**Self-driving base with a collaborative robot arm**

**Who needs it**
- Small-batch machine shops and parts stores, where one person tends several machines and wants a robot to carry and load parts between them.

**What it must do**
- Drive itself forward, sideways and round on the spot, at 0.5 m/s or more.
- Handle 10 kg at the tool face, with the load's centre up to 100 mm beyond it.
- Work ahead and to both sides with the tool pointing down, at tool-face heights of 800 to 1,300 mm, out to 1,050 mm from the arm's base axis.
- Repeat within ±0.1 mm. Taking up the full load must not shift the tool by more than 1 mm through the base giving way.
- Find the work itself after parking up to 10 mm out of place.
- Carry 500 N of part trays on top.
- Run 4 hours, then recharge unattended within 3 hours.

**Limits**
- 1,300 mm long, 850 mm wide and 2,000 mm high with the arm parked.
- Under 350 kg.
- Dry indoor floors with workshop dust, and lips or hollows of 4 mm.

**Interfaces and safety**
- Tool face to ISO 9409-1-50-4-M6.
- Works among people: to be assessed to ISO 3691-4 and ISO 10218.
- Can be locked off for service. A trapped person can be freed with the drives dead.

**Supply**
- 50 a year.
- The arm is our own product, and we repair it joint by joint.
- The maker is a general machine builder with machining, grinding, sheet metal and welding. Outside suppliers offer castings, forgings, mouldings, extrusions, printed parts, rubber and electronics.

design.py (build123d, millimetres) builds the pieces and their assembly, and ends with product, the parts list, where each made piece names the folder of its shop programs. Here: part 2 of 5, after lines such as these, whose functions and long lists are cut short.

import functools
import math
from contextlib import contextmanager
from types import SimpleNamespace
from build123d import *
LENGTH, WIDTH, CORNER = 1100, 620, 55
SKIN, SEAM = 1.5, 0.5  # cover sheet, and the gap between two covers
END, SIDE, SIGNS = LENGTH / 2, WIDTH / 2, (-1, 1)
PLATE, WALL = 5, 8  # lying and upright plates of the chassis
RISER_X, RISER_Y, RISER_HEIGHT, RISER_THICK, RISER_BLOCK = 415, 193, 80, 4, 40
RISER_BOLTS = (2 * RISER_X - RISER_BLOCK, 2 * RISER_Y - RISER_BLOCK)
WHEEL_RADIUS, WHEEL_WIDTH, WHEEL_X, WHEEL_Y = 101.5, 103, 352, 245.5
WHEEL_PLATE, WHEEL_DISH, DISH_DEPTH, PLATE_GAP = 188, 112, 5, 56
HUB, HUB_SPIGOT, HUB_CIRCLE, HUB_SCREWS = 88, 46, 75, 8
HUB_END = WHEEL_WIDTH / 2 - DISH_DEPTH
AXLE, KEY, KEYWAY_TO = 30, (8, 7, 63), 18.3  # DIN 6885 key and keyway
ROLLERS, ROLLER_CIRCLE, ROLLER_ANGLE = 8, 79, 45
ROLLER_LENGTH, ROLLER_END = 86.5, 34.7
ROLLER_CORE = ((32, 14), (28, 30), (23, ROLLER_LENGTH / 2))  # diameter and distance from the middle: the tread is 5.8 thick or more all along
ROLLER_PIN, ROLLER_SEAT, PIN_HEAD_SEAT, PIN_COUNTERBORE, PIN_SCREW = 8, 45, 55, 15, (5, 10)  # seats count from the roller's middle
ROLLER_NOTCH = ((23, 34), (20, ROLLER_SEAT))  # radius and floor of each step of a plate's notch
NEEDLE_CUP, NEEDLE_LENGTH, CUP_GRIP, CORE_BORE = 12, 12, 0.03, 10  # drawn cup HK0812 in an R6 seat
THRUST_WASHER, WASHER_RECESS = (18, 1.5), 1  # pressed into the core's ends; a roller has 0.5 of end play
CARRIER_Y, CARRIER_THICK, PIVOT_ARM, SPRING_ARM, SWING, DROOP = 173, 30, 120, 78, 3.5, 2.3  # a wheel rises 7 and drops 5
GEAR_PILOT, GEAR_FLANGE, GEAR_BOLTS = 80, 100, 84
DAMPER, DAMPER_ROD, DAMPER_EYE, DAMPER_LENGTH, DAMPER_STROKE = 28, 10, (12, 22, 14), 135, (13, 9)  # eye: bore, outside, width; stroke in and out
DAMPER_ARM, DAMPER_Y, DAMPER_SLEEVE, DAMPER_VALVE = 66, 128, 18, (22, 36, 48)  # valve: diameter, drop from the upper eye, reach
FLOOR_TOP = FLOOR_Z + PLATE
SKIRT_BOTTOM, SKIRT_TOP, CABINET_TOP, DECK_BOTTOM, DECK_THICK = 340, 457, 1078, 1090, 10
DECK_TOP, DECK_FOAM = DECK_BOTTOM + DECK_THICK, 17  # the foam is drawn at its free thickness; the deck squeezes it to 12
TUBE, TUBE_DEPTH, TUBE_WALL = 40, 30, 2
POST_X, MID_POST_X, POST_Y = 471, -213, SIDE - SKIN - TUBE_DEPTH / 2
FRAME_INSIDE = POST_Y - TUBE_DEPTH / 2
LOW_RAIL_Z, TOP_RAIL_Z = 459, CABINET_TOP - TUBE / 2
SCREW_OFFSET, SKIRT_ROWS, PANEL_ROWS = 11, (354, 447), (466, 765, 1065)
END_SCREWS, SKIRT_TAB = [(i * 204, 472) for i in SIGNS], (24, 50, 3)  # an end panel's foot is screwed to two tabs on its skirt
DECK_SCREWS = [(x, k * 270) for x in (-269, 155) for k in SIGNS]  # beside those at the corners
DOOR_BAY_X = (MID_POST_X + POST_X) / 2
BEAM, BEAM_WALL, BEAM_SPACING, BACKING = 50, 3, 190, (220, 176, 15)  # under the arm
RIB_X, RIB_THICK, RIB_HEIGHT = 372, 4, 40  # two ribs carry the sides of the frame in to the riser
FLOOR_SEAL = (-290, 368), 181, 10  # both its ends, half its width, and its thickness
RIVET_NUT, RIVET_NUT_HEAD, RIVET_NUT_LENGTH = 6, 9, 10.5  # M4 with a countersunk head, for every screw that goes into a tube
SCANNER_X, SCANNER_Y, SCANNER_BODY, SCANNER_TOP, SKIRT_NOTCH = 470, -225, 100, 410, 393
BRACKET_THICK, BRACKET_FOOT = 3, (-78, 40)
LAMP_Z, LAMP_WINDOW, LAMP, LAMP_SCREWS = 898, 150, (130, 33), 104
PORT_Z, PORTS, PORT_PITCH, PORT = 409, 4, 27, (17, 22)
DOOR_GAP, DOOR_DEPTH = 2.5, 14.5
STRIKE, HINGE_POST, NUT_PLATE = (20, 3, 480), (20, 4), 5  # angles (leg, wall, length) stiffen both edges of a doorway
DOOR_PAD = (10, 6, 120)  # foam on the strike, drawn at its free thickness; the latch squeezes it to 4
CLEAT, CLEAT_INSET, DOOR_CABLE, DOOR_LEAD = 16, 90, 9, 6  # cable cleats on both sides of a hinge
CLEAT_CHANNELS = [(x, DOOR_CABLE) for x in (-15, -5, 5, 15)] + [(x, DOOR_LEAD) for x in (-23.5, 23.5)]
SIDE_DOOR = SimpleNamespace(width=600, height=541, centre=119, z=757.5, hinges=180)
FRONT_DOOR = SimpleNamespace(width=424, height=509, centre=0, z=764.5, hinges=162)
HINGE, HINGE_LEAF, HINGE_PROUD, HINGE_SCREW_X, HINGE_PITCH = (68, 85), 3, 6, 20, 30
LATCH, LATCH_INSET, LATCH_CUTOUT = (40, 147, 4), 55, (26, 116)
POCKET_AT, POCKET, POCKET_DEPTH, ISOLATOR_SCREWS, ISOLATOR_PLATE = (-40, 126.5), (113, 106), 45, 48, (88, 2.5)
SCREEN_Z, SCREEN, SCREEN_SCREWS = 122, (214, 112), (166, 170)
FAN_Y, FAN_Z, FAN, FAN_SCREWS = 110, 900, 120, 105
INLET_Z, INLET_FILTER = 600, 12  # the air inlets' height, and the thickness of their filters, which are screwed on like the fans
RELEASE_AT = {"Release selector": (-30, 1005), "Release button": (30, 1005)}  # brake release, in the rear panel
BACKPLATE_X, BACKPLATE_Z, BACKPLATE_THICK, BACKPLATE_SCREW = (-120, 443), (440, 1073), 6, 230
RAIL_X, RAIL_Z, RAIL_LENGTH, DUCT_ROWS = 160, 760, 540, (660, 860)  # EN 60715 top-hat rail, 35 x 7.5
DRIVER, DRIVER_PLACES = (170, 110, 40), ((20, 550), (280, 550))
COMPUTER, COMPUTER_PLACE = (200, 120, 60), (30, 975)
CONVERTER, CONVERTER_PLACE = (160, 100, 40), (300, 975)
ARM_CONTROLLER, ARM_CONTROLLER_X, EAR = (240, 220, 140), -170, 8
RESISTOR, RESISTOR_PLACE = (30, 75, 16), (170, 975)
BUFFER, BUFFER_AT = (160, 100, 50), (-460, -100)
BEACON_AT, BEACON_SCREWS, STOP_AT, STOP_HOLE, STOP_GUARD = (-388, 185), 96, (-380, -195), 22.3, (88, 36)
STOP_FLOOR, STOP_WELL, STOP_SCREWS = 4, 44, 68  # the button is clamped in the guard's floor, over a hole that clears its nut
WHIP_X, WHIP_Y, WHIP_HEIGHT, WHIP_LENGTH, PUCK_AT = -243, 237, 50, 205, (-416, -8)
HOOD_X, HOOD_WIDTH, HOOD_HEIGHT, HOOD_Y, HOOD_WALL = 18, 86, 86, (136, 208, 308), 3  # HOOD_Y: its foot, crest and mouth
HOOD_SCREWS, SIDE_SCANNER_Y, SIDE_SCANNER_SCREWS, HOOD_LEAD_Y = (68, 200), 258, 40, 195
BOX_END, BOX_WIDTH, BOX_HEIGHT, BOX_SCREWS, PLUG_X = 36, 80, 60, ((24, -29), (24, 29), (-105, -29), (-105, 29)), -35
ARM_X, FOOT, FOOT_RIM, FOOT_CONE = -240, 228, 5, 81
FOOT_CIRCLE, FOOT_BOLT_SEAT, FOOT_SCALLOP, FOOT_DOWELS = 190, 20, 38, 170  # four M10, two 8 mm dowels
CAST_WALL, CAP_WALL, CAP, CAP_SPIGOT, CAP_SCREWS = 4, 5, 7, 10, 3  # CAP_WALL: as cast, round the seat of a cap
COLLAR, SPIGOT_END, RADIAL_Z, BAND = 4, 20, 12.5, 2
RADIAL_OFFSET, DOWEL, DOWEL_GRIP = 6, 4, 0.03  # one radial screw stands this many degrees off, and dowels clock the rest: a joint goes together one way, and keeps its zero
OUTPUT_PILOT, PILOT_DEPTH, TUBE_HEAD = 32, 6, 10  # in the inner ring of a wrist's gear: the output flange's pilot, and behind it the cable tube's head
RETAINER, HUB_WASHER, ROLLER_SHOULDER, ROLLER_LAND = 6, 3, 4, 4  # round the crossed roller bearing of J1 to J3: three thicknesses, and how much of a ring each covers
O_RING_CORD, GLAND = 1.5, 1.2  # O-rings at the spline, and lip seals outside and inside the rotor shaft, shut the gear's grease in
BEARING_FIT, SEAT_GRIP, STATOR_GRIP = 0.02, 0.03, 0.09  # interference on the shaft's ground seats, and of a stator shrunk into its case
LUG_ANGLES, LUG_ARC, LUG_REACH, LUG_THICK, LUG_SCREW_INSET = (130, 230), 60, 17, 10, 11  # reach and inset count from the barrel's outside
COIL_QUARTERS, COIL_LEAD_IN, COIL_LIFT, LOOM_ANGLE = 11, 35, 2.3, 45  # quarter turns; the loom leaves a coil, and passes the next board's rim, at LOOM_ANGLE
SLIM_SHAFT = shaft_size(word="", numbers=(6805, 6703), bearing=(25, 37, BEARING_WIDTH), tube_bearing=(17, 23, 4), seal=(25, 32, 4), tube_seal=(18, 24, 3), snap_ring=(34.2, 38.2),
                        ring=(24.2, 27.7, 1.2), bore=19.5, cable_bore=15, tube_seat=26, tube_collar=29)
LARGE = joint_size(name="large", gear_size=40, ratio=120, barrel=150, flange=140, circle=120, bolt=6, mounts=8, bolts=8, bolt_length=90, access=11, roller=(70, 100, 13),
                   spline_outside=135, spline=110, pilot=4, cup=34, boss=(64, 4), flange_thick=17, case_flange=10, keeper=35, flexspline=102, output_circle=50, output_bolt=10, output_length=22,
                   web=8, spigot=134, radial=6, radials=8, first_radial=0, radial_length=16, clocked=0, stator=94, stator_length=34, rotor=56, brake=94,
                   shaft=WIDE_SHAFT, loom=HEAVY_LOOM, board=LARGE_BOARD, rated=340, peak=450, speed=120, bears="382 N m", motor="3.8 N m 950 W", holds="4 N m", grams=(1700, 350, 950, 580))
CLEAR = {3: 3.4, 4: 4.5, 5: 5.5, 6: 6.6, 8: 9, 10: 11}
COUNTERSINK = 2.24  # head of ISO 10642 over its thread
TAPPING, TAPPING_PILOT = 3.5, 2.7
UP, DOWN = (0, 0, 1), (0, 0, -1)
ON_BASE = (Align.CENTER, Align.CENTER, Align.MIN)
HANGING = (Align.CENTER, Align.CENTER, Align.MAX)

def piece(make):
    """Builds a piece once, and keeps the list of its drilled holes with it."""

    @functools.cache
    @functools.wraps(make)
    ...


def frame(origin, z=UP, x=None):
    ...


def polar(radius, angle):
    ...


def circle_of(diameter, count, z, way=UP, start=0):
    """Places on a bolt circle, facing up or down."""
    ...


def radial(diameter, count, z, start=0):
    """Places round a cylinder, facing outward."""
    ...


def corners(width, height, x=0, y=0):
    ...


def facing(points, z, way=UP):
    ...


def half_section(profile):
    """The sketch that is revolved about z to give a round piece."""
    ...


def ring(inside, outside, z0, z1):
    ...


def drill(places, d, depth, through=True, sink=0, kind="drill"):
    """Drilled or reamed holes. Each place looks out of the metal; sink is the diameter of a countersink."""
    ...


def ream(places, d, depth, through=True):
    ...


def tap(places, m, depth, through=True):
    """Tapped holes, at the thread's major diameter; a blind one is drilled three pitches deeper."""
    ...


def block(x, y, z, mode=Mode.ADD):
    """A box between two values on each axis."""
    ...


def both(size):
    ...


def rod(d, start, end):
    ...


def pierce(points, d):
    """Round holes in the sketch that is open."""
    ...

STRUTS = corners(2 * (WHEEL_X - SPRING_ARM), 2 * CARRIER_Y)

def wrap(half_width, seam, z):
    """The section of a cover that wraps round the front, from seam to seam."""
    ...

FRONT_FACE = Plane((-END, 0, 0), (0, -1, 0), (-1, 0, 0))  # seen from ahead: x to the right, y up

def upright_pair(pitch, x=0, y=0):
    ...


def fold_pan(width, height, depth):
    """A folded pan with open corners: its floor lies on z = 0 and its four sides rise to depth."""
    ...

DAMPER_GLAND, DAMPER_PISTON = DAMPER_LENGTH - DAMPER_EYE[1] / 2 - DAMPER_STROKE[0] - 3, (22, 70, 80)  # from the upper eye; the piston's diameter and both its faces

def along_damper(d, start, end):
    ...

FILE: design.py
@piece
def make_damper():
    """The origin is in its upper eye, and x is up. The valve stands toward the middle of the chassis."""
    (bore, eye, width), (piston, top, bottom), (valve, drop, reach) = DAMPER_EYE, DAMPER_PISTON, DAMPER_VALVE
    with BuildPart() as damper:
        Cylinder(eye / 2, width)
        add([along_damper(width - 2, 0, eye), along_damper(DAMPER, eye / 2 + 4, DAMPER_GLAND), rod(valve, (-drop, 0, 0), (-drop, 0, reach))])
        Hole(bore / 2)
        add([along_damper(piston + 0.1, top - DAMPER_STROKE[0], bottom + DAMPER_STROKE[1]), along_damper(DAMPER_ROD + 0.1, bottom, DAMPER_GLAND)], mode=Mode.SUBTRACT)
    return damper.part


@piece
def make_damper_rod():
    bore, eye, width = DAMPER_EYE
    with BuildPart() as plunger:
        add([along_damper(*DAMPER_PISTON), along_damper(DAMPER_ROD, DAMPER_PISTON[1], DAMPER_LENGTH)])
        with Locations((-DAMPER_LENGTH, 0)):
            Cylinder(eye / 2, width)
            Hole(bore / 2)
    return plunger.part


GEAR_FACE = CARRIER_Y - CARRIER_THICK / 2 - WHEEL_Y  # along the axle, from the wheel's middle


@piece
def make_gear_motor():
    with BuildPart() as drive:
        with BuildSketch(Plane.XY.offset(GEAR_FACE)):
            RectangleRounded(GEAR_FLANGE, GEAR_FLANGE, 6)
            pierce(corners(GEAR_BOLTS, GEAR_BOLTS), CLEAR[8])
        extrude(amount=-10)
        add(rod(94, (0, 0, GEAR_FACE - 10), (0, 0, GEAR_FACE - 64)))
        with BuildSketch(Plane.XY.offset(GEAR_FACE - 64)):
            RectangleRounded(78, 78, 20)
        extrude(amount=-88)
        add(rod(GEAR_PILOT - 0.04, (0, 0, GEAR_FACE), (0, 0, GEAR_FACE + CARRIER_THICK)))
        add(rod(40.1, (0, 0, GEAR_FACE - 20), (0, 0, GEAR_FACE + CARRIER_THICK)), mode=Mode.SUBTRACT)
        block((39, 51), both(36), (GEAR_FACE - 130, GEAR_FACE - 90))
    return drive.part


@piece
def make_axle():
    with BuildPart() as shaft:
        revolve(half_section([(0, GEAR_FACE - 19.9), (40, GEAR_FACE - 19.9), (40, -HUB_END), (AXLE - 0.02, -HUB_END), (AXLE - 0.02, HUB_END - 1.5, 1), (0, HUB_END - 1.5)]), Axis.Z)
        with BuildSketch(Plane.YZ.offset(KEYWAY_TO - 0.3 - KEY[1])):
            SlotOverall(KEY[2], KEY[0], rotation=90)
        extrude(amount=KEY[1], mode=Mode.SUBTRACT)
        tap([frame((0, 0, HUB_END - 1.5))], 10, 22, through=False)
    return shaft.part


@piece
def make_key():
    with BuildPart() as key:
        with BuildSketch(Plane.YZ.offset(KEYWAY_TO - 0.3 - KEY[1])):
            SlotOverall(KEY[2], KEY[0], rotation=90)
        extrude(amount=KEY[1])
    return key.part


# ---------------------------------------------------------------- mecanum wheels
WHEEL_HUB = [(AXLE, -HUB_END, 1), (HUB_SPIGOT - 0.04, -HUB_END, 1), (HUB_SPIGOT - 0.04, -PLATE_GAP / 2), (HUB, -PLATE_GAP / 2, 0.5),
             (HUB, PLATE_GAP / 2, 0.5), (HUB_SPIGOT - 0.04, PLATE_GAP / 2), (HUB_SPIGOT - 0.04, HUB_END, 1), (AXLE, HUB_END, 1)]
WHEEL_DISC = [(HUB_SPIGOT, PLATE_GAP / 2, 0.5), (WHEEL_PLATE, PLATE_GAP / 2, 0.5), (WHEEL_PLATE, WHEEL_WIDTH / 2, 1), (WHEEL_DISH + 4, WHEEL_WIDTH / 2), (WHEEL_DISH, HUB_END), (HUB_SPIGOT, HUB_END)]
ROLLER_HALF = ROLLER_LENGTH / 2
CORE_END = [*ROLLER_CORE, (ROLLER_CORE[-1][0], ROLLER_HALF + WASHER_RECESS), (THRUST_WASHER[0], ROLLER_HALF + WASHER_RECESS, 0.3), (THRUST_WASHER[0], ROLLER_HALF),
            (NEEDLE_CUP - CUP_GRIP, ROLLER_HALF, 0.5), (NEEDLE_CUP - CUP_GRIP, ROLLER_HALF - NEEDLE_LENGTH), (CORE_BORE, ROLLER_HALF - NEEDLE_LENGTH)]
ROLLER_BARREL = CORE_END + [(d, -z, *edge) for d, z, *edge in CORE_END[::-1]]
HUB_SCREW_SEAT = HUB_END - 5.3


def roller_places(hand):
    """Each roller's middle, with z along its pin and x outward."""
    return [Rot(0, 0, 360 * k / ROLLERS) * Pos(ROLLER_CIRCLE, 0, 0) * Rot(-hand * ROLLER_ANGLE, 0, 0) for k in range(ROLLERS)]


def hub_dowel(z, way, turn=1):
    """Between two hub screws. It clocks a plate, so that the pins' holes line up."""
    return circle_of(HUB_CIRCLE, 1, z, way, start=turn * 180 / HUB_SCREWS)


def notch(radius):
    """The outline of a notch for a roller's end, open toward the rim."""
    with BuildSketch() as outline:
        with Locations((radius, 0)):
            SlotCenterToCenter(2 * radius, 2 * radius)
    return outline.sketch


@piece
def make_wheel_plate(hand, outer):
    """The outer plate takes the hub screws' heads, the inner one their threads."""
    with BuildPart() as plate:
        revolve(half_section(WHEEL_DISC), Axis.Z)
        places = roller_places(hand)
        for radius, floor in ROLLER_NOTCH:
            add([place * Solid.extrude(notch(radius).face(), (0, 0, floor)) for place in places], mode=Mode.SUBTRACT)
        ream([place * frame((0, 0, ROLLER_SEAT), DOWN) for place in places], ROLLER_PIN, PIN_HEAD_SEAT - ROLLER_SEAT)
        add([place * rod(PIN_COUNTERBORE, (0, 0, PIN_HEAD_SEAT), (0, 0, 2 * PIN_HEAD_SEAT)) for place in places], mode=Mode.SUBTRACT)
        ream(hub_dowel(PLATE_GAP / 2, DOWN, 1 if outer else -1), 8 + DOWEL_GRIP, 11, through=False)
        if outer:
            drill(circle_of(HUB_CIRCLE, HUB_SCREWS, HUB_END), CLEAR[5], HUB_END - PLATE_GAP / 2)
            add([place * rod(10, (0, 0, 0), (0, 0, DISH_DEPTH + 1)) for place in circle_of(HUB_CIRCLE, HUB_SCREWS, HUB_SCREW_SEAT)], mode=Mode.SUBTRACT)
        else:
            tap(circle_of(HUB_CIRCLE, HUB_SCREWS, HUB_END), 5, HUB_END - PLATE_GAP / 2)
    return plate.part


@piece
def make_wheel_hub():
    with BuildPart() as hub:
        revolve(half_section(WHEEL_HUB), Axis.Z)
        block((0, KEYWAY_TO), both(KEY[0]), both(WHEEL_WIDTH), Mode.SUBTRACT)
        drill(circle_of(HUB_CIRCLE, HUB_SCREWS, PLATE_GAP / 2), 6, PLATE_GAP)
        ream(hub_dowel(PLATE_GAP / 2, UP) + hub_dowel(-PLATE_GAP / 2, DOWN), 8 - DOWEL_GRIP, 10, through=False)
    return hub.part


@piece
def make_roller_core():
    with BuildPart() as core:
        revolve(half_section(ROLLER_BARREL), Axis.Z)
    return core.part


def tread_section():
    """The arc keeps the wheel's outline round."""
    core = [(d / 2, z) for d, z in ROLLER_CORE]
    with BuildSketch(Plane.XZ) as section:
        with BuildLine():
            Polyline((ROLLER_END / 2, ROLLER_HALF), *core[::-1], *[(r, -z) for r, z in core], (ROLLER_END / 2, -ROLLER_HALF))
            ThreePointArc((ROLLER_END / 2, -ROLLER_HALF), (WHEEL_RADIUS - ROLLER_CIRCLE, 0), (ROLLER_END / 2, ROLLER_HALF))
        make_face()
    return section.sketch


@piece
def make_roller_tread():
    with BuildPart() as tread:
        revolve(tread_section(), Axis.Z)
    return tread.part


@piece
def make_needle_bearing():
    with BuildPart() as bearing:
        bore = ROLLER_PIN + 0.03
        revolve(half_section([(bore, -NEEDLE_LENGTH), (NEEDLE_CUP, -NEEDLE_LENGTH, 0.4), (NEEDLE_CUP, 0), (bore, 0)]), Axis.Z)
    return bearing.part


@piece
def make_roller_pin():
    """The needles' raceway. It lies 10 deep in a reamed hole of each plate."""
    d, (m, length) = ROLLER_PIN - 0.01, PIN_SCREW
    with BuildPart() as pin:
        revolve(half_section([(0, -PIN_HEAD_SEAT), (d, -PIN_HEAD_SEAT, 0.4), (d, PIN_HEAD_SEAT, 0.4), (0, PIN_HEAD_SEAT)]), Axis.Z)
        tap([frame((0, 0, k * PIN_HEAD_SEAT), (0, 0, k)) for k in SIGNS], m, length + 2, through=False)
    return pin.part


# ---------------------------------------------------------------- cabinet frame
SCANNERS = (Location(), Rot(0, 0, 180))  # the rear one, and the front one at the opposite corner
SCANNER_SCREWS = corners(50, 40)
ON_FLOOR = {"Arm controller": (ARM_CONTROLLER, Pos(ARM_CONTROLLER_X, 0)), "Buffer battery": (BUFFER, Pos(*BUFFER_AT) * Rot(0, 0, 90))}
RAIL_SPAN = {"short": MID_POST_X + POST_X - TUBE, "long": POST_X - MID_POST_X - TUBE}
BEAM_TOP = DECK_BOTTOM - BACKING[2]


def tube_section(width, depth, wall):
    with BuildSketch() as section:
        RectangleRounded(width, depth, 1.5 * wall)
        RectangleRounded(width - 2 * wall, depth - 2 * wall, wall / 2, mode=Mode.SUBTRACT)
    return section.sketch


def bracket_foot_screws():
    return [(BRACKET_FOOT[0], k * BRACKET_FOOT[1] / 2) for k in SIGNS]


def ear_screws(size):
    return corners(size[0] + 2 * EAR, size[1] - 30)


@piece
def make_floor_plate():
    with BuildPart() as plate:
        with BuildSketch():
            RectangleRounded(LENGTH - 2 * SKIN - 1, WIDTH - 2 * SKIN - 1, CORNER - SKIN)
            with Locations(*[turn * Pos(SCANNER_X, SCANNER_Y) for turn in SCANNERS]):
                RectangleRounded(SCANNER_BODY + 4, SCANNER_BODY + 4, 10, mode=Mode.SUBTRACT)
            with Locations((175, 0)):
                RectangleRounded(360, 310, 25, mode=Mode.SUBTRACT)
            with Locations((ARM_CONTROLLER_X, 0)):
                RectangleRounded(ARM_CONTROLLER[0] - 20, 330, 25, mode=Mode.SUBTRACT)
            pierce(corners(*RISER_BOLTS), CLEAR[10])
            pierce(STRUTS, 14)  # a key reaches the spring guides' screws through these
        extrude(amount=PLATE)
        tap([turn * Pos(SCANNER_X, SCANNER_Y) * at for turn in SCANNERS for at in facing(bracket_foot_screws(), PLATE)], 5, PLATE)
        tap([place * at for size, place in ON_FLOOR.values() for at in facing(ear_screws(size), PLATE)], 4, PLATE)
    return plate.part


@piece
def make_floor_seal():
    """Closes the cabinet's floor against dust from the chassis. It is slit to each cable that passes it, and over the spring guides' screws; it is built after the cables are laid."""
    (front, rear), half, thick = FLOOR_SEAL
    level = FLOOR_TOP + thick / 2
    passing = [(run["d"], *start[:2]) for run in cables for (_, start, _), (_, end, _) in zip(run["through"], run["through"][1:]) if min(start[2], end[2]) < level < max(start[2], end[2])]
    with BuildPart() as seal:
        with BuildSketch():
            with Locations(((front + rear) / 2, 0)):
                Rectangle(rear - front, 2 * half)
            with Locations((ARM_CONTROLLER_X, 0)):
                Rectangle(ARM_CONTROLLER[0] + 4 * EAR, ARM_CONTROLLER[1], mode=Mode.SUBTRACT)
            for d, x, y in passing:
                pierce([(x, y)], d + 0.5)
        extrude(amount=thick)
    return seal.part


@piece
def make_floor_rib():
    edge, top = SIDE - SKIN - 0.5, LOW_RAIL_Z - TUBE / 2 - FLOOR_TOP
    half = [(edge, 0), (edge, top), (FRAME_INSIDE - 10, top), (RISER_Y, RIB_HEIGHT)]
    with BuildPart() as rib:
        with BuildSketch():
            Polygon(*half, *[(-x, y) for x, y in half[::-1]], align=None)
        extrude(amount=RIB_THICK / 2, both=True)
    return rib.part


@piece
def make_post(corner):
    rows = PANEL_ROWS + SKIRT_ROWS * corner
    with BuildPart() as post:
        extrude(tube_section(TUBE, TUBE_DEPTH, TUBE_WALL), CABINET_TOP - FLOOR_TOP)
        drill([frame((i * SCREW_OFFSET, -TUBE_DEPTH / 2, z - FLOOR_TOP), (0, -1, 0)) for i in SIGNS for z in rows], RIVET_NUT, TUBE_WALL, sink=RIVET_NUT_HEAD)
    return post.part


@piece
def make_rail(length, with_holes=False):
    """x is up. The long ones are drilled alike, for the covers on one face and the backplate or a cleat on the other."""
    high, low = PANEL_ROWS[0] - LOW_RAIL_Z, SKIRT_ROWS[1] - LOW_RAIL_Z
    with BuildPart() as rail:
        extrude(tube_section(TUBE, TUBE_DEPTH, TUBE_WALL), length / 2, both=True)
        if with_holes:
            spots = [(high, z) for z in (0, BACKPLATE_SCREW, -BACKPLATE_SCREW, BACKPLATE_SCREW - 2 * HINGE_PITCH)] + [(low, -DOOR_BAY_X)]
            drill([frame((x, k * TUBE_DEPTH / 2, z), (0, k, 0)) for k in SIGNS for x, z in spots], RIVET_NUT, TUBE_WALL, sink=RIVET_NUT_HEAD)
    return rail.part


@piece
def make_arm_beam():
    with BuildPart() as beam:
        extrude(tube_section(BEAM, TUBE_DEPTH, BEAM_WALL), FRAME_INSIDE, both=True)
    return beam.part


def foot_bolts(z):
    return circle_of(FOOT_CIRCLE, 4, z, start=45)


def foot_dowels(z, way=UP):
    return circle_of(FOOT_DOWELS, 2, z, way)


@piece
def make_backing_plate():
    with BuildPart() as plate:
        with BuildSketch():
            RectangleRounded(*BACKING[:2], 10)
            Circle(LARGE.spigot / 2 + 3, mode=Mode.SUBTRACT)
        extrude(amount=BACKING[2])
        tap(foot_bolts(BACKING[2]), 10, BACKING[2])
    return plate.part


@piece
def make_deck_pad():
    with BuildPart() as pad:
        Box(TUBE, TUBE_DEPTH, DECK_BOTTOM - CABINET_TOP, align=ON_BASE)
        tap([frame((0, 0, DECK_BOTTOM - CABINET_TOP))], 6, DECK_BOTTOM - CABINET_TOP)
    return pad.part


@piece
def make_scanner_bracket():
    t, top, leg = BRACKET_THICK, SCANNER_TOP - FLOOR_TOP, -SCANNER_BODY / 2 - 7
    with BuildPart() as bracket:
        with BuildSketch(Plane.XZ) as section:
            Polygon((BRACKET_FOOT[0] - 10, 0), (leg + t, 0), (leg + t, top), (40, top), (40, top + t), (leg, top + t), (leg, t), (BRACKET_FOOT[0] - 10, t), align=None)
            at = lambda *spots: [v for v in section.vertices() if any(math.dist((v.X, v.Y), spot) < 0.01 for spot in spots)]
            fillet(at((leg + t, 0), (leg, top + t)), 2 * t)
            fillet(at((leg, t), (leg + t, top)), t)
        extrude(amount=30, both=True)
        with BuildSketch():
            with Locations(*bracket_foot_screws()):
                SlotOverall(10, CLEAR[5], rotation=90)
            with Locations(*SCANNER_SCREWS):
                Circle(CLEAR[4] / 2)
        extrude(amount=top + t, mode=Mode.SUBTRACT)
    return bracket.part


@piece
def make_scanner():
    """It hangs head down, so that it looks out through the waist."""
    with BuildPart() as scanner:
        with BuildSketch(Plane.XY.offset(SCANNER_TOP)):
            RectangleRounded(SCANNER_BODY, SCANNER_BODY, 12)
        extrude(amount=SKIRT_BOTTOM - 6 - SCANNER_TOP)
        revolve(half_section([(0, 265), (92, 265), (112, 272), (114, 284), (104, 296), (94, 304), (110, 326), (110, SKIRT_BOTTOM - 6), (0, SKIRT_BOTTOM - 6)]), Axis.Z)
        tap(facing(SCANNER_SCREWS, SCANNER_TOP), 4, 10, through=False)
    return scanner.part


# ---------------------------------------------------------------- cabinet covers and doors
def seam_screws(x, rows):
    return [(x, z) for z in rows]


def panel_screws(left, right):
    return seam_screws(left + SCREW_OFFSET, PANEL_ROWS) + seam_screws(right - SCREW_OFFSET, PANEL_ROWS)


DOOR_BAY_SCREWS = panel_screws(MID_POST_X, POST_X) + seam_screws(DOOR_BAY_X, PANEL_ROWS[::2])
SKIRT_SCREWS = seam_screws(SCREW_OFFSET - POST_X, SKIRT_ROWS) + seam_screws(POST_X - SCREW_OFFSET, SKIRT_ROWS) + [(0, SKIRT_ROWS[1])]
PORT_SCREWS = [(i * (PORTS * PORT_PITCH / 2 + 10), PORT_Z) for i in SIGNS]


def hinge_screws(door, side):
    """From the door's middle; side is -1 on the door and 1 on its surround."""
    return [(door.width / 2 + side * HINGE_SCREW_X, i * door.hinges + k * HINGE_PITCH) for i in SIGNS for k in (-1, 0, 1)]


def doorway(door):
    with BuildSketch() as opening:
        with Locations((door.centre, door.z)):
            Rectangle(door.width, door.height)
            with Locations(*hinge_screws(door, 1)):
                Circle(CLEAR[4] / 2)
    return opening.sketch


@piece
def make_side_panel(left, right, with_door=False):
    with BuildPart() as panel:
        with BuildSketch():
            with Locations(((left + right) / 2, CABINET_TOP)):
                Rectangle(right - left - SEAM, CABINET_TOP - SKIRT_TOP - SEAM, align=(Align.CENTER, Align.MAX))
            pierce(DOOR_BAY_SCREWS if right == POST_X else panel_screws(left, right), CLEAR[4])
            if with_door:
                add(doorway(SIDE_DOOR), mode=Mode.SUBTRACT)
        extrude(amount=SKIN)
    return panel.part


@piece
def make_side_skirt():
    with BuildPart() as skirt:
        with BuildSketch():
            with Locations((0, SKIRT_BOTTOM)):
                Rectangle(2 * POST_X - SEAM, SKIRT_TOP - SKIRT_BOTTOM, align=(Align.CENTER, Align.MIN))
            pierce(SKIRT_SCREWS, CLEAR[4])
        extrude(amount=SKIN)
    return skirt.part


def cut_seam_holes(rows):
    add([rod(CLEAR[4], (x, -WIDTH, z), (x, WIDTH, z)) for x, z in seam_screws(-POST_X - SCREW_OFFSET, rows)], mode=Mode.SUBTRACT)


def cut_corner(side, z):
    """Takes the round of a front corner away between two heights."""
    block((-END, CORNER - END + 1), (side * (SIDE - CORNER - 1), side * SIDE), z, Mode.SUBTRACT)


@piece
def make_end_panel(front):
    with BuildPart() as panel:
        extrude(wrap(SIDE, POST_X, SKIRT_TOP + 1.5), CABINET_TOP - SKIRT_TOP - 1.5, dir=UP)
        cut_seam_holes(PANEL_ROWS)
        for side in SIGNS:
            cut_corner(side, (LAMP_Z - LAMP_WINDOW / 2, LAMP_Z + LAMP_WINDOW / 2))
        with BuildSketch(FRONT_FACE):
            with Locations(*END_SCREWS):
                Circle(CLEAR[4] / 2)
            if front:
                add(doorway(FRONT_DOOR))
            else:  # brake release, fan grilles and air inlet
                with Locations(*RELEASE_AT.values()):
                    Circle(STOP_HOLE / 2)
                with Locations(*[(i * FAN_Y, z) for i in SIGNS for z in (FAN_Z, INLET_Z)]):
                    with GridLocations(0, 11, 1, 8):
                        SlotOverall(90, 6)
                with Locations(*[spot for i in SIGNS for z in (FAN_Z, INLET_Z) for spot in corners(FAN_SCREWS, FAN_SCREWS, i * FAN_Y, z)]):
                    Circle(CLEAR[4] / 2)
        extrude(amount=-SKIN, mode=Mode.SUBTRACT)
    return panel.part


@piece
def make_end_skirt(front):
    with BuildPart() as skirt:
        extrude(wrap(SIDE, POST_X, SKIRT_BOTTOM), SKIRT_TOP - SKIRT_BOTTOM, dir=UP)
        cut_seam_holes(SKIRT_ROWS)
        cut_corner(1, (SKIRT_BOTTOM, SKIRT_NOTCH))
        if front:
            with BuildSketch(FRONT_FACE):
                with Locations((0, PORT_Z)):
                    with GridLocations(PORT_PITCH, 0, PORTS, 1):
                        RectangleRounded(*PORT, 2)
                with Locations(*PORT_SCREWS):
                    Circle(CLEAR[3] / 2)
            extrude(amount=-SKIN, mode=Mode.SUBTRACT)
    return skirt.part


@piece
def make_skirt_tab():
    width, height, thick = SKIRT_TAB
    with BuildPart() as tab:
        with BuildSketch():
            with Locations((0, (width - height) / 2)):
                RectangleRounded(width, height, 4)
        extrude(amount=thick)
        tap([frame((0, 0, thick))], 4, thick)
    return tab.part


@piece
def make_release_switch(selector):
    with BuildPart() as switch:
        revolve(half_section([(0, -45), (22, -45), (22, 0), (29, 0), (29, 8, 1), (0, 8)]), Axis.Z)
        if selector:
            block(both(6), both(24), (8, 14))
    return switch.part


@piece
def make_service_ports():
    with BuildPart() as ports:
        block(both(PORTS * PORT_PITCH + 32), both(32), (-28, 0))
        with GridLocations(PORT_PITCH, 0, PORTS, 1):
            Box(PORT[0] - 4, PORT[1] - 8, 12, align=HANGING, mode=Mode.SUBTRACT)
        tap(facing([(x, 0) for x, z in PORT_SCREWS], 0), 3, 8, through=False)
    return ports.part


BEZEL_FACE, BEZEL_WALL = 39, 3  # the lamp's seat, from the centre of the corner
LAMP_THICK, LAMP_HOLES = CORNER - BEZEL_FACE - 1, [(0, k * LAMP_SCREWS / 2) for k in SIGNS]
LAMP_SEAT = frame((BEZEL_FACE, 0, 0), (1, 0, 0), (0, 1, 0))

@piece
def make_lamp_bezel():
    """The origin is the centre of the cabinet's corner, and x points at the lamp."""
    lining, edge = CORNER - SKIN - 0.1, polar(2 * CORNER, 45)
    with BuildPart() as bezel:
        Cylinder(lining, LAMP_WINDOW + 24)
        Cylinder(CORNER, LAMP_WINDOW - 0.6)
        with BuildSketch():
            Polygon((0, 0), (edge[0], -edge[1]), edge, align=None)
        extrude(amount=LAMP_WINDOW, both=True, mode=Mode.INTERSECT)
        block((BEZEL_FACE - BEZEL_WALL, WIDTH), both(76), both(WIDTH), Mode.INTERSECT)
        block((BEZEL_FACE, WIDTH), both(66), both(LAMP_WINDOW - 8), Mode.SUBTRACT)
        add([LAMP_SEAT * rod(9, (*at, -10), (*at, 0)) for at in LAMP_HOLES])
        drill([LAMP_SEAT * at for at in facing(LAMP_HOLES, 0)], TAPPING_PILOT, 10)
        drill([LAMP_SEAT], 8, BEZEL_WALL)
    return bezel.part


@piece
def make_lamp():
    with BuildPart() as lamp:
        with BuildSketch():
            RectangleRounded(LAMP[1], LAMP[0], 13)
        extrude(amount=LAMP_THICK)
        fillet(lamp.edges().group_by(Axis.Z)[-1], 5)
        drill(facing(LAMP_HOLES, LAMP_THICK), 4, LAMP_THICK)
        add([rod(7.5, (*at, LAMP_THICK - 3), (*at, LAMP_THICK)) for at in LAMP_HOLES], mode=Mode.SUBTRACT)
    return lamp.part


def latch_x(door):
    return LATCH_INSET - door.width / 2


@piece
def make_door(front):
    """Seen from inside: the hinges are at -x."""
    door = FRONT_DOOR if front else SIDE_DOOR
    with BuildPart() as leaf:
        fold_pan(door.width - 2 * DOOR_GAP, door.height - 2 * DOOR_GAP, DOOR_DEPTH)
        with BuildSketch():
            with Locations(*[(-x, y) for x, y in hinge_screws(door, -1) + (corners(*SCREEN_SCREWS, 0, SCREEN_Z) if front else [])]):
                Circle(CLEAR[4] / 2)
            with Locations((-latch_x(door), 0)):
                Rectangle(*LATCH_CUTOUT)
            with Locations((0, SCREEN_Z) if front else (-POCKET_AT[0], POCKET_AT[1])):
                Rectangle(*(SCREEN if front else POCKET))
        extrude(amount=SKIN, mode=Mode.SUBTRACT)
    return leaf.part


@piece
def make_isolator_pocket():
    with BuildPart() as pan:
        fold_pan(POCKET[0] + 2 * SKIN, POCKET[1] + 2 * SKIN, POCKET_DEPTH)
        with BuildSketch():
            with Locations(*corners(ISOLATOR_SCREWS, ISOLATOR_SCREWS)):
                Circle(CLEAR[4] / 2)
            Circle(7)
        extrude(amount=SKIN, mode=Mode.SUBTRACT)
    return pan.part


@piece
def make_isolator_body():
    with BuildPart() as switch:
        block(both(64), both(64), (-56, 0))
        add(rod(8, (0, 0, 0), (0, 0, 8)))
        tap(facing(corners(ISOLATOR_SCREWS, ISOLATOR_SCREWS), 0), 4, 10, through=False)
    return switch.part


@piece
def make_isolator_plate():
    side, thick = ISOLATOR_PLATE
    with BuildPart() as plate:
        with BuildSketch():
            RectangleRounded(side, side, 5)
            Circle(7, mode=Mode.SUBTRACT)
        extrude(amount=thick)
        drill(facing(corners(ISOLATOR_SCREWS, ISOLATOR_SCREWS), thick), CLEAR[4], thick, sink=4 * COUNTERSINK)
    return plate.part


@piece
def make_isolator_knob():
    with BuildPart() as knob:
        revolve(half_section([(8.1, SKIN + 3), (76, SKIN + 3), (76, 20, 3), (66, 20), (62, 14), (0, 14), (0, 8), (8.1, 8)]), Axis.Z)
        with BuildSketch(Plane.XY.offset(14)):
            with Locations((0, -6)):
                SlotOverall(78, 17, rotation=90)
        extrude(amount=24)
        fillet(knob.edges().group_by(Axis.Z)[-1], 3)
    return knob.part


@piece
def make_screen_body():
    with BuildPart() as monitor:
        block(both(SCREEN[0] + 20), both(SCREEN_SCREWS[1] + 16), (-30, 0))
        tap(facing(corners(*SCREEN_SCREWS), 0), 4, 10, through=False)
    return monitor.part


@piece
def make_screen_glass():
    with BuildPart() as glass:
        Box(SCREEN[0] - 1, SCREEN[1] - 1, SKIN, align=ON_BASE)
    return glass.part


@piece
def make_hinge_leaf(side):
    """The pin lies along y. The leaf on the surround (side 1) has the outer knuckles and the pin."""
    middle, knuckle = HINGE[1] / 6, 2 * HINGE_PROUD - 1
    along = lambda d, y0, y1: rod(d, (0, y0, HINGE_PROUD), (0, y1, HINGE_PROUD))
    with BuildPart() as leaf:
        block((side * (HINGE_PROUD + 1), side * HINGE[0] / 2), both(HINGE[1]), (0, HINGE_LEAF))
        for y in ((-HINGE[1] / 2, -middle - 0.1), (middle + 0.1, HINGE[1] / 2)) if side > 0 else ((-middle, middle),):
            block((side * 1, side * (HINGE_PROUD + 1)), y, (0, HINGE_LEAF))
            add(along(knuckle, *y))
        add(along(5 if side > 0 else 5.1, -middle - 1, middle + 1), mode=Mode.ADD if side > 0 else Mode.SUBTRACT)
        drill(facing([(side * HINGE_SCREW_X, k * HINGE_PITCH) for k in (-1, 0, 1)], HINGE_LEAF), CLEAR[4], HINGE_LEAF, sink=4 * COUNTERSINK)
    return leaf.part


@piece
def make_nut_plate():
    with BuildPart() as strip:
        with BuildSketch():
            RectangleRounded(14, 2 * HINGE_PITCH + 16, 2)
        extrude(amount=NUT_PLATE)
        tap(facing([(0, k * HINGE_PITCH) for k in (-1, 0, 1)], NUT_PLATE), 4, NUT_PLATE)
    return strip.part


CLEAT_SCREWS = [(i * HINGE_PITCH, 0) for i in SIGNS]


@piece
def make_cleat():  # its two jaws are drawn as one bar
    with BuildPart() as cleat:
        Box(2 * HINGE_PITCH + 16, 14, CLEAT, align=ON_BASE)
        add([rod(d, (x, -7, CLEAT / 2), (x, 7, CLEAT / 2)) for x, d in CLEAT_CHANNELS], mode=Mode.SUBTRACT)
        drill(facing(CLEAT_SCREWS, CLEAT), CLEAR[4], CLEAT)
    return cleat.part


@piece
def make_latch_housing():
    with BuildPart() as latch:
        with BuildSketch():
            RectangleRounded(*LATCH[:2], 4)
        extrude(amount=LATCH[2])
        chamfer(latch.edges().group_by(Axis.Z)[-1], 1)
        block(both(LATCH_CUTOUT[0] - 0.4), both(LATCH_CUTOUT[1] - 0.4), (-14, 0))
        tap(facing([(0, k * 48) for k in SIGNS], -14, DOWN), 4, 9, through=False)
        add(rod(12.1, (0, 0, -14), (0, 0, -2)), mode=Mode.SUBTRACT)
    return latch.part


@piece
def make_latch_clamp():
    with BuildPart() as clamp:
        block(both(LATCH_CUTOUT[0] + 10), both(LATCH_CUTOUT[1] + 10), (-16.5, -SKIN))
        block(both(LATCH_CUTOUT[0]), both(LATCH_CUTOUT[1]), (-14.5, 0), Mode.SUBTRACT)
        drill(facing([(0, k * 48) for k in SIGNS], -16.5, DOWN), CLEAR[4], 2)
        add(rod(13, (0, 0, -17), (0, 0, 0)), mode=Mode.SUBTRACT)
    return clamp.part


@piece
def make_latch_cam():
    behind = -SKIN - STRIKE[0]
    with BuildPart() as cam:
        with BuildSketch(Plane.XY.offset(behind)):
            SlotCenterPoint((-20, 0), (0, 0), 18)
        extrude(amount=-4)
        chamfer(cam.edges().group_by(Axis.Z)[-1], 2.5)  # draws the door into its pad
        add(rod(12, (0, 0, -2.1), (0, 0, behind)))
    return cam.part


def angle_section(leg, wall):
    with BuildSketch() as section:
        Polygon((0, 0), (leg, 0), (leg, wall), (wall, wall), (wall, leg), (0, leg), align=None)
    return section.sketch


@piece
def make_door_strike():
    with BuildPart() as angle:
        extrude(angle_section(*STRIKE[:2]), STRIKE[2] / 2, both=True)
    return angle.part


@piece
def make_hinge_post(front):
    door, (leg, wall) = FRONT_DOOR if front else SIDE_DOOR, HINGE_POST
    with BuildPart() as angle:
        extrude(angle_section(leg, wall), door.height / 2, both=True)
        tap([frame((leg / 2, 0, z), (0, -1, 0)) for x, z in hinge_screws(door, 1)], 4, wall)
    return angle.part


@piece
def make_door_pad():
    with BuildPart() as pad:
        Box(*DOOR_PAD, align=(Align.MIN, Align.MIN, Align.CENTER))
    return pad.part


@piece
def make_fan():
    with BuildPart() as fan:
        with BuildSketch():
            RectangleRounded(FAN, FAN, 6)
            Circle(FAN / 2 - 3, mode=Mode.SUBTRACT)
            Circle(22)
            with PolarLocations(38, 7):
                Rectangle(42, 16, rotation=15)
        extrude(amount=-25)
        for d in (60, 78, 96):  # finger guard
            revolve(half_section(ring(d, d + 4, -25, -23)), Axis.Z)
        tap(facing(corners(FAN_SCREWS, FAN_SCREWS), 0), 4, 25)
    return fan.part


@piece
def make_inlet_filter():  # frame and mat are drawn as one
    with BuildPart() as inlet:
        with BuildSketch():
            RectangleRounded(FAN, FAN, 6)
        extrude(amount=-INLET_FILTER)
        tap(facing(corners(FAN_SCREWS, FAN_SCREWS), 0), 4, INLET_FILTER)
    return inlet.part


# ---------------------------------------------------------------- switchgear, all of it
BACKPLATE_SCREWS = [(DOOR_BAY_X + i * BACKPLATE_SCREW, z) for i in SIGNS for z in PANEL_ROWS[::2]]
PLATE_UNITS = [(DRIVER, at) for at in DRIVER_PLACES] + [(COMPUTER, COMPUTER_PLACE), (CONVERTER, CONVERTER_PLACE)]
RAIL_SCREWS = [(i * (RAIL_LENGTH / 2 - 10), 0) for i in SIGNS]
RESISTOR_SCREWS = upright_pair(RESISTOR[1] + 2 * EAR)
DUCT, DUCT_SLOT, DUCT_PITCH = 50, 12, 20


@piece
def make_backplate():
    spots = [(x + u, z + v) for size, (x, z) in PLATE_UNITS for u, v in ear_screws(size)] + [(RAIL_X + u, z) for z in (RAIL_Z, *DUCT_ROWS) for u, v in RAIL_SCREWS]
    spots += [(RESISTOR_PLACE[0] + u, RESISTOR_PLACE[1] + v) for u, v in RESISTOR_SCREWS]
    with BuildPart() as plate:
        with BuildSketch():
            with Locations((sum(BACKPLATE_X) / 2, sum(BACKPLATE_Z) / 2)):
                RectangleRounded(BACKPLATE_X[1] - BACKPLATE_X[0], BACKPLATE_Z[1] - BACKPLATE_Z[0], 5)
            pierce(BACKPLATE_SCREWS, CLEAR[4])
        extrude(amount=BACKPLATE_THICK)
        tap(facing(spots, BACKPLATE_THICK), 4, BACKPLATE_THICK)
    return plate.part


@piece
def make_unit(size):
    """An electronic unit in a finned case with two ears."""
    length, width, height = size
    with BuildPart() as unit:
        with BuildSketch():
            RectangleRounded(length + 4 * EAR, width, 3)
            pierce(ear_screws(size), CLEAR[4])
        extrude(amount=2)
        Box(length, width, height, align=ON_BASE)
        with Locations((0, 0, height)):
            with GridLocations(length / 9, 0, 8, 1):
                Box(length / 18, width, 6, align=HANGING, mode=Mode.SUBTRACT)
    return unit.part


@piece
def make_resistor():
    with BuildPart() as resistor:
        with BuildSketch():
            RectangleRounded(RESISTOR[0], RESISTOR[1] + 4 * EAR, 3)
            pierce(RESISTOR_SCREWS, CLEAR[4])
        extrude(amount=2)
        Box(*RESISTOR, align=ON_BASE)
    return resistor.part


@piece
def make_top_hat_rail():
    with BuildPart() as rail:
        block(both(RAIL_LENGTH), both(27), (0, 7.5))
        block(both(RAIL_LENGTH), both(35), (6.5, 7.5))
        block(both(RAIL_LENGTH), both(25), (1, 7.5), Mode.SUBTRACT)
        drill(facing(RAIL_SCREWS, 1), CLEAR[4], 1)
    return rail.part


@piece
def make_rail_unit(width, height, depth):
    """A device that clips over the top-hat rail."""
    with BuildPart() as unit:
        block(both(width), both(height), (3, 0.7 * depth))
        block(both(width), both(45), (3, depth))
        block(both(width), both(35), (6.5, 7.5), Mode.SUBTRACT)
        block(both(width), both(32), (0, 7.5), Mode.SUBTRACT)
    return unit.part


@piece
def make_duct():
    with BuildPart() as duct:
        Box(RAIL_LENGTH, DUCT, DUCT, align=ON_BASE)
        block(both(RAIL_LENGTH), both(DUCT - 4), (2, DUCT), Mode.SUBTRACT)
        with Locations((0, 0, 10)):
            with GridLocations(DUCT_PITCH, 0, RAIL_LENGTH // DUCT_PITCH, 1):
                Box(DUCT_SLOT, DUCT, DUCT, align=ON_BASE, mode=Mode.SUBTRACT)
        drill(facing(RAIL_SCREWS, 2), CLEAR[4], 2)
    return duct.part


# ---------------------------------------------------------------- deck and its fittings
HOODS = (frame((HOOD_X, 0, 0)), frame((HOOD_X, 0, 0), x=(-1, 0, 0)))
HOOD_BOSSES = [(i * HOOD_SCREWS[0] / 2, HOOD_SCREWS[1]) for i in SIGNS]
SIDE_SCANNER_HOLES = [(i * SIDE_SCANNER_SCREWS / 2, SIDE_SCANNER_Y) for i in SIGNS]
PLUG_SCREWS = [(PLUG_X + i * 38, 0) for i in SIGNS]
PUCK_SCREWS = [(i * 20, 0) for i in SIGNS]
DECK_LEADS = [BEACON_AT, PUCK_AT] + [(HOOD_X, k * HOOD_LEAD_Y) for k in SIGNS]
WHIPS = [(WHIP_X, k * WHIP_Y) for k in SIGNS]
GUARD_SCREWS = [polar(STOP_SCREWS / 2, angle) for angle in (90, 210, 330)]


@piece
def make_deck():
    on_hoods = lambda spots: [hood * Pos(*spot) for hood in HOODS for spot in spots]
    with BuildPart() as deck:
        with BuildSketch():
            RectangleRounded(LENGTH, WIDTH, CORNER)
            pierce([Pos(ARM_X, 0) * at for at in foot_bolts(0)], CLEAR[10])
            pierce([STOP_AT], STOP_WELL)
            pierce(WHIPS, 10.5)
            pierce(DECK_LEADS, SLIM_SHAFT.cable_bore)
            pierce([(ARM_X, 0)], LARGE.spigot)  # a key reaches the screws inside the foot through this
            with Locations((PLUG_X, 0)):
                RectangleRounded(50, 26, 6, mode=Mode.SUBTRACT)
        extrude(amount=DECK_THICK)
        top = Pos(0, 0, DECK_THICK)
        drill(facing(corners(2 * POST_X, 2 * POST_Y) + DECK_SCREWS, DECK_THICK), CLEAR[6], DECK_THICK, sink=6 * COUNTERSINK)
        drill([top * at for at in on_hoods(HOOD_BOSSES + SIDE_SCANNER_HOLES)] + facing(BOX_SCREWS, DECK_THICK) + [Pos(*PUCK_AT) * at for at in facing(PUCK_SCREWS, DECK_THICK)], CLEAR[4], DECK_THICK)
        drill([Pos(*STOP_AT) * at for at in facing(GUARD_SCREWS, DECK_THICK)], CLEAR[4], DECK_THICK)
        tap([Pos(*BEACON_AT) * at for at in circle_of(BEACON_SCREWS, 2, DECK_THICK, start=-30)] + facing(PLUG_SCREWS, DECK_THICK), 4, DECK_THICK)
        ream([Pos(ARM_X, 0) * at for at in foot_dowels(DECK_THICK)], 8 - DOWEL_GRIP, DECK_THICK)
    return deck.part


@piece
def make_deck_seal():
    """Closes the reveal under the deck against dust; it is squeezed on the top rails from pad to pad, all round."""
    with BuildPart() as seal:
        with BuildSketch():
            RectangleRounded(LENGTH - 3, WIDTH - 3, CORNER - 1.5)
            RectangleRounded(2 * POST_X - TUBE - 20, WIDTH - 87, 15, mode=Mode.SUBTRACT)
            with GridLocations(POST_X, 2 * POST_Y + 4, 3, 2):
                Rectangle(TUBE, TUBE_DEPTH + 4, mode=Mode.SUBTRACT)
            with Locations(*DECK_SCREWS):
                Rectangle(TUBE_DEPTH, TUBE, mode=Mode.SUBTRACT)
        extrude(amount=DECK_FOAM)
    return seal.part


@piece
def make_beacon_base():
    with BuildPart() as base:
        with BuildSketch():
            Circle(42)
            SlotOverall(BEACON_SCREWS + 16, 30)
            pierce([(i * BEACON_SCREWS / 2, 0) for i in SIGNS], CLEAR[4])
        extrude(amount=6)
    return base.part


@piece
def make_beacon_lens():
    with BuildPart() as lens:
        revolve(half_section(ring(74, 80, 6, 62)), Axis.Z)
    return lens.part


@piece
def make_beacon_cap():
    with BuildPart() as cap:
        revolve(half_section([(0, 62), (80, 62), (80, 78), (0, 78)]), Axis.Z)
        fillet(cap.edges().group_by(Axis.Z)[-1], 5)
    return cap.part


@piece
def make_stop_guard():
    d, height = STOP_GUARD
    with BuildPart() as guard:
        revolve(half_section([(STOP_HOLE, 0), (d, 0), (d, height, 1), (d - 8, height, 1), (d - 8, STOP_FLOOR), (STOP_HOLE, STOP_FLOOR)]), Axis.Z)
        with Locations(*GUARD_SCREWS):
            Cylinder(7, 14, align=ON_BASE)
        drill(facing(GUARD_SCREWS, 0, DOWN), TAPPING_PILOT, 11, through=False)
    return guard.part


@piece
def make_stop_button():
    with BuildPart() as button:
        revolve(half_section([(0, -48), (22, -48), (22, STOP_FLOOR), (30, STOP_FLOOR), (30, 20), (52, 24), (52, 32, 3), (24, 35), (0, 35)]), Axis.Z)
    return button.part


@piece
def make_whip_antenna():
    """A knuckle antenna, folded flat so that the arm passes over it."""
    with BuildPart() as antenna:
        revolve(half_section([(0, -18), (10, -18), (10, 0), (14, 0), (14, 12), (16, 14), (16, WHIP_HEIGHT, 2), (0, WHIP_HEIGHT)]), Axis.Z)
        knuckle = WHIP_HEIGHT - 9
        add(rod(14, (0, 0, knuckle), (45, 0, knuckle)))
        add(rod(9, (45, 0, knuckle), (WHIP_LENGTH, 0, knuckle)))
    return antenna.part


@piece
def make_puck_antenna():
    with BuildPart() as antenna:
        with BuildSketch() as plan:
            Polygon((-33, -28), (33, -28), (33, 28), (-5, 28), (-5, 84), (-27, 84), (-27, 28), (-33, 28), align=None)
            fillet(plan.vertices(), 2.5)
        extrude(amount=18)
        tap(facing(PUCK_SCREWS, 0, DOWN), 4, 8, through=False)
    return antenna.part


def hood_body(inset):
    foot, crest, mouth = HOOD_Y
    with BuildPart() as body:
        with BuildSketch(Plane.YZ) as side:
            Polygon((foot + 1.4 * inset, -inset), (mouth + inset, -inset), (mouth + inset, HOOD_HEIGHT - inset), (crest + inset / 2, HOOD_HEIGHT - inset), (foot + 1.4 * inset, 8), align=None)
            fillet(side.vertices().group_by(Axis.Y)[-1].sort_by(Axis.X)[0], 40 - inset)
        extrude(amount=HOOD_WIDTH / 2 - inset, both=True)
        fillet([edge for edge in body.edges() if abs(edge.center().X) > 1 and edge.center().Z > 9 and edge.center().Y < mouth - 1], 7 - inset)
    return body.part


@piece
def make_scanner_hood():
    with BuildPart() as hood:
        add(hood_body(0))
        add(hood_body(HOOD_WALL), mode=Mode.SUBTRACT)
        with Locations(*HOOD_BOSSES):
            Box(HOOD_WIDTH - HOOD_SCREWS[0] - 2, 14, 14, align=ON_BASE)
        drill(facing(HOOD_BOSSES, 0, DOWN), TAPPING_PILOT, 11, through=False)
    return hood.part


SIDE_SCANNER_Z, SIDE_SCANNER_FACE = 46, 366


@piece
def make_side_scanner():
    with BuildPart() as scanner:
        block(both(74), (SIDE_SCANNER_Y - 20, HOOD_Y[2] + 2), (0, HOOD_HEIGHT - 6))
        add(rod(76, (0, HOOD_Y[2] + 2, SIDE_SCANNER_Z), (0, SIDE_SCANNER_FACE, SIDE_SCANNER_Z)))
        tap(facing(SIDE_SCANNER_HOLES, 0, DOWN), 4, 10, through=False)
    return scanner.part


@piece
def make_side_scanner_cap():
    with BuildPart() as cap:
        with BuildSketch(Plane((0, SIDE_SCANNER_FACE, SIDE_SCANNER_Z), (1, 0, 0), (0, 1, 0))):
            RectangleRounded(94, 86, 34)
        extrude(amount=10)
    return cap.part


def foot_cone(play):
    with BuildPart() as cone:
        with Locations((ARM_X, 0, 0)):
            Cylinder(FOOT / 2 + play, FOOT_RIM, align=ON_BASE)
        with Locations((ARM_X, 0, FOOT_RIM)):
            Cone(FOOT / 2 + play, LARGE.barrel / 2 + play, FOOT_CONE - FOOT_RIM, align=ON_BASE)
    return cone.part


@piece
def make_connector_box():
    """Covers the arm's plug, and fits up to the cone of the foot."""
    with BuildPart() as box:
        block((ARM_X, BOX_END), both(BOX_WIDTH), (0, BOX_HEIGHT))
        fillet([edge for edge in box.edges() if edge.center().Z > 1 and edge.center().X > ARM_X + 1], 2)
        block((ARM_X, BOX_END - HOOD_WALL), both(BOX_WIDTH - 2 * HOOD_WALL), (0, BOX_HEIGHT - HOOD_WALL), Mode.SUBTRACT)
        add(foot_cone(1), mode=Mode.SUBTRACT)
        with Locations(*BOX_SCREWS):
            Box(20, 18, 14, align=ON_BASE)
        drill(facing(BOX_SCREWS, 0, DOWN), TAPPING_PILOT, 11, through=False)
    return box.part


@piece
def make_arm_plug():
    with BuildPart() as plug:
        with BuildSketch():
            RectangleRounded(90, 38, 4)
            pierce([(x - PLUG_X, y) for x, y in PLUG_SCREWS], CLEAR[4])
        extrude(amount=3)
        with BuildSketch():
            RectangleRounded(62, 36, 6)
        extrude(amount=50)
    return plug.part


# ---------------------------------------------------------------- joint cartridges
def housing_bolts(s, z, way=DOWN):
    return circle_of(s.circle, s.mounts, z, way, start=180 / s.mounts)


def output_bolts(s, z, way=DOWN):
    return circle_of(s.output_circle, s.bolts, z, way)


def retainer_screws(s, z):
    return circle_of(s.roller[1] + 10, s.mounts, z, DOWN)


def ledge_screws(z):
    """They draw J1's output flange down into the foot. J1 and J2 take the same cartridge."""
    return circle_of(LARGE.circle, LARGE.mounts, z, DOWN, start=-90 / LARGE.mounts)


def tie_place(s):
    return Rot(0, 0, -LOOM_ANGLE) * Pos(s.loom.coil[1], 0, -s.web)


def radial_screws(s, diameter):
    first, *others = radial(diameter, s.radials, -RADIAL_Z, start=s.first_radial)
    return [Rot(0, 0, RADIAL_OFFSET) * first, *others]


def housing_dowel(s, z, way=DOWN):
    return circle_of(s.circle, 1, z, way, start=-360 / s.mounts)


def output_dowel(s, z):
    return circle_of(s.output_circle, 1, z, DOWN, start=180 / s.bolts)


def keeper_screws(s, z):
    """They keep gear and motor together while the cartridge is out of its housing."""
    return circle_of(s.circle, 4, z) if s.roller else circle_of(s.circle, 2, z, DOWN, start=360 / s.mounts)


def board_screws(board, z):
    return circle_of(board.circle, board.posts, z, start=board.first_post)


def bell_screws(s, z):
    return circle_of((s.stator + s.case_back) / 2, 4, z, start=45)


def brake_screws(s, z):
    return circle_of(s.brake - 8, 3, z, start=60)


def cap_screws(s, diameter, z):
    return radial(diameter, CAP_SCREWS, z - CAP_SPIGOT / 2, start=60)


def cap_seat(s):
    return s.barrel - 7


def lug_seat(s):
    return s.barrel - 2 * CAP_WALL - 1


def lug_screws(s, z):
    return facing([polar(s.barrel / 2 - LUG_SCREW_INSET, angle + k * LUG_ARC / 4) for angle in LUG_ANGLES for k in SIGNS], z)


@piece
def make_ball_bearing_ring(size, outer):  # the balls or rollers, which hold one ring in the other, are drawn as a ridge
    (bore, outside, width), gap = size, 0.1 * outer
    face, land = outside if outer else bore, round(bore + 0.32 * (outside - bore), 1) + gap
    crest, z0, z1 = land + 0.8, width / 4 - gap / 2, 3 * width / 4 + gap / 2
    with BuildPart() as race:
        revolve(half_section([(face, 0), (land, 0), (land, z0), (crest, z0), (crest, z1), (land, z1), (land, width), (face, width)]), Axis.Z)
    return race.part


@piece
def make_bearing_outer_ring(s):
    with BuildPart() as race:
        revolve(half_section([(s.race + 0.1, 1.5), (s.ring_outside, 1.5, 0.5), (s.ring_outside, s.ring), (s.race + 0.1, s.ring)]), Axis.Z)
    return race.part


@piece
def make_bearing_inner_ring(s):
    with BuildPart() as race:
        revolve(half_section([(s.shaft.tube_seat, PILOT_DEPTH, 0.5), (OUTPUT_PILOT, PILOT_DEPTH), (OUTPUT_PILOT, 0, 0.5), (s.race, 0, 0.5), (s.race, s.ring - 0.1), (s.flexspline - 12, s.ring - 0.1),
                              (s.flexspline - 12, s.ring + 1), (s.shaft.tube_seat, s.ring + 1)]), Axis.Z)
        tap(output_bolts(s, 0), s.output_bolt, s.output_length - s.web + 1, through=False)
        ream(output_dowel(s, 0), DOWEL + DOWEL_GRIP, 6, through=False)
    return race.part


def o_ring_seat(s):
    """The bore of the O-ring between spline and motor case, and its middle: on a set's back face, or in a groove of a unit's pilot. The gland squeezes it by a fifth."""
    return (s.spline - 2 * O_RING_CORD, s.case_z + GLAND / 2) if s.roller else (s.spline - 2 * GLAND, s.gear - 2.5)


@piece
def make_circular_spline(s):
    pilot, teeth, hollow, (floor, z) = s.spline - 0.03, s.flexspline + 0.4, s.flexspline + 4, o_ring_seat(s)
    sleeve = [(s.ring_outside, s.ring), (s.ring_outside, s.flange_z)] if s.flange_z > s.ring else []
    with BuildPart() as spline:
        revolve(half_section([(hollow, s.ring), *sleeve, (s.flange - 0.05, s.flange_z), (s.flange - 0.05, s.case_z, 0.5), (pilot, s.case_z), (pilot, z - 1), (floor, z - 1), (floor, z + 1), (pilot, z + 1),
                              (pilot, s.gear, 0.5), (teeth, s.gear), (teeth, s.generator_z - 1), (hollow, s.generator_z - 1)]), Axis.Z)
        drill(housing_bolts(s, s.flange_z), CLEAR[s.bolt], s.flange_thick)
        drill(keeper_screws(s, s.flange_z), CLEAR[3], s.flange_thick)
        ream(housing_dowel(s, s.flange_z), DOWEL + DOWEL_GRIP, s.flange_thick)
    return spline.part


@piece
def make_flexspline(s):
    foot, inside, bore = s.ring + 1, s.flexspline - 1.6, s.shaft.tube_seat
    with BuildPart() as cup:
        revolve(half_section([(bore, foot), (s.flexspline, foot, 1), (s.flexspline, s.gear - 1), (inside, s.gear - 1), (inside, foot + 1, 0.6), (s.flexspline - 12, foot + 1), (s.flexspline - 12, foot + 3), (bore, foot + 3)]), Axis.Z)
    return cup.part


@piece
def make_set_spline(s):
    pilot, outside, teeth, front = s.spline - 0.03, s.spline_outside - 0.03, s.flexspline + 0.4, s.flange_z - s.pilot
    with BuildPart() as spline:
        revolve(half_section([(teeth + 2, front), (pilot, front, 0.3), (pilot, s.flange_z), (outside, s.flange_z, 0.4), (outside, s.case_z, 0.4), (teeth, s.case_z), (teeth, s.flange_z), (teeth + 2, s.flange_z)]), Axis.Z)
        drill(circle_of(s.circle, 2 * s.mounts, s.case_z), CLEAR[s.bolt], s.flange_thick)
    return spline.part


@piece
def make_set_flexspline(s):
    (boss, thick), bore, inside = s.boss, s.shaft.tube_seat, s.flexspline - 1.6
    face = s.cup_z + thick
    with BuildPart() as cup:
        revolve(half_section([(bore, s.cup_z, 0.3), (boss, s.cup_z), (boss, face - 1), (s.flexspline, face - 1, 1), (s.flexspline, s.gear - 1), (inside, s.gear - 1), (inside, face - 0.2, 0.6),
                              (boss, face - 0.2), (boss, face), (bore, face)]), Axis.Z)
        drill(output_bolts(s, face, UP), CLEAR[s.output_bolt], thick)
    return cup.part


def gear_housing_profile(s):
    """Its land centres the cartridge in the barrel."""
    seat, land, body, hollow, gland, shoulder = s.roller[1] + BEARING_FIT, s.flange - 0.08, s.circle + 2 * s.bolt, s.flexspline + 4, s.flange_z - s.pilot - GLAND, s.ring + ROLLER_SHOULDER
    return [(seat, s.bolt_z, 0.5), (land, s.bolt_z, 0.5), (land, s.ring, 1), (body, s.ring), (body, s.flange_z, 0.5), (s.spline, s.flange_z, 0.5), (s.spline, gland), (hollow, gland),
            (hollow, shoulder, 1), (s.race, shoulder), (s.race, s.ring), (seat, s.ring)]


@piece
def make_gear_housing(s):
    with BuildPart() as housing:
        revolve(half_section(gear_housing_profile(s)), Axis.Z)
        drill(housing_bolts(s, s.bolt_z), CLEAR[s.bolt], s.flange_z - s.bolt_z)
        tap(retainer_screws(s, s.bolt_z), 5, 12, through=False)
        tap(keeper_screws(s, s.flange_z), 4, 10, through=False)
    return housing.part


@piece
def make_retainer(s):
    """Clamps the bearing's split outer ring. The cartridge's bolts stand in its notches."""
    with BuildPart() as plate:
        with BuildSketch():
            Circle(s.flange / 2 - 2)
            Circle(s.race / 2, mode=Mode.SUBTRACT)
            with PolarLocations(s.flange / 2, s.mounts, 180 / s.mounts):
                SlotCenterToCenter(s.flange - s.circle, s.access, mode=Mode.SUBTRACT)
        extrude(amount=RETAINER)
        drill(retainer_screws(s, 0), CLEAR[5], RETAINER, sink=5 * COUNTERSINK)
    return plate.part


@piece
def make_hub_washer(s):
    """Lies between the output flange's hub and the flexspline, and its sprung rim clamps the bearing's inner ring on the hub."""
    with BuildPart() as washer:
        with BuildSketch():
            Circle(s.roller[0] / 2 + ROLLER_LAND)
            Circle(s.shaft.tube_seat / 2 + 0.25, mode=Mode.SUBTRACT)
            pierce(output_bolts(s, 0, UP), CLEAR[s.output_bolt])
        extrude(amount=HUB_WASHER)
    return washer.part


def tube_seal_z(s):
    return s.generator_z - 1 - s.shaft.tube_seal[2]


@piece
def make_wave_generator(s):
    """It is ordered with this hub, whose nose holds the seal that runs on the cable tube."""
    h, front, nose, floor = s.shaft, s.generator_z, tube_seal_z(s), s.generator_z - 1
    seat, hub = h.tube_seal[1], h.seal[1]
    with BuildPart() as cam:
        revolve(half_section([(seat, nose, 0.3), (seat + 6, nose), (seat + 6, front), (s.flexspline - 1.8, front, 0.5), (s.flexspline - 1.8, s.gear - 2), (hub, s.gear - 2), (hub, s.gear),
                              (h.generator_seat, s.gear, 0.3), (h.generator_seat, front - 0.3), (h.bore, front - 0.3), (h.bore, floor), (seat, floor)]), Axis.Z)
    return cam.part
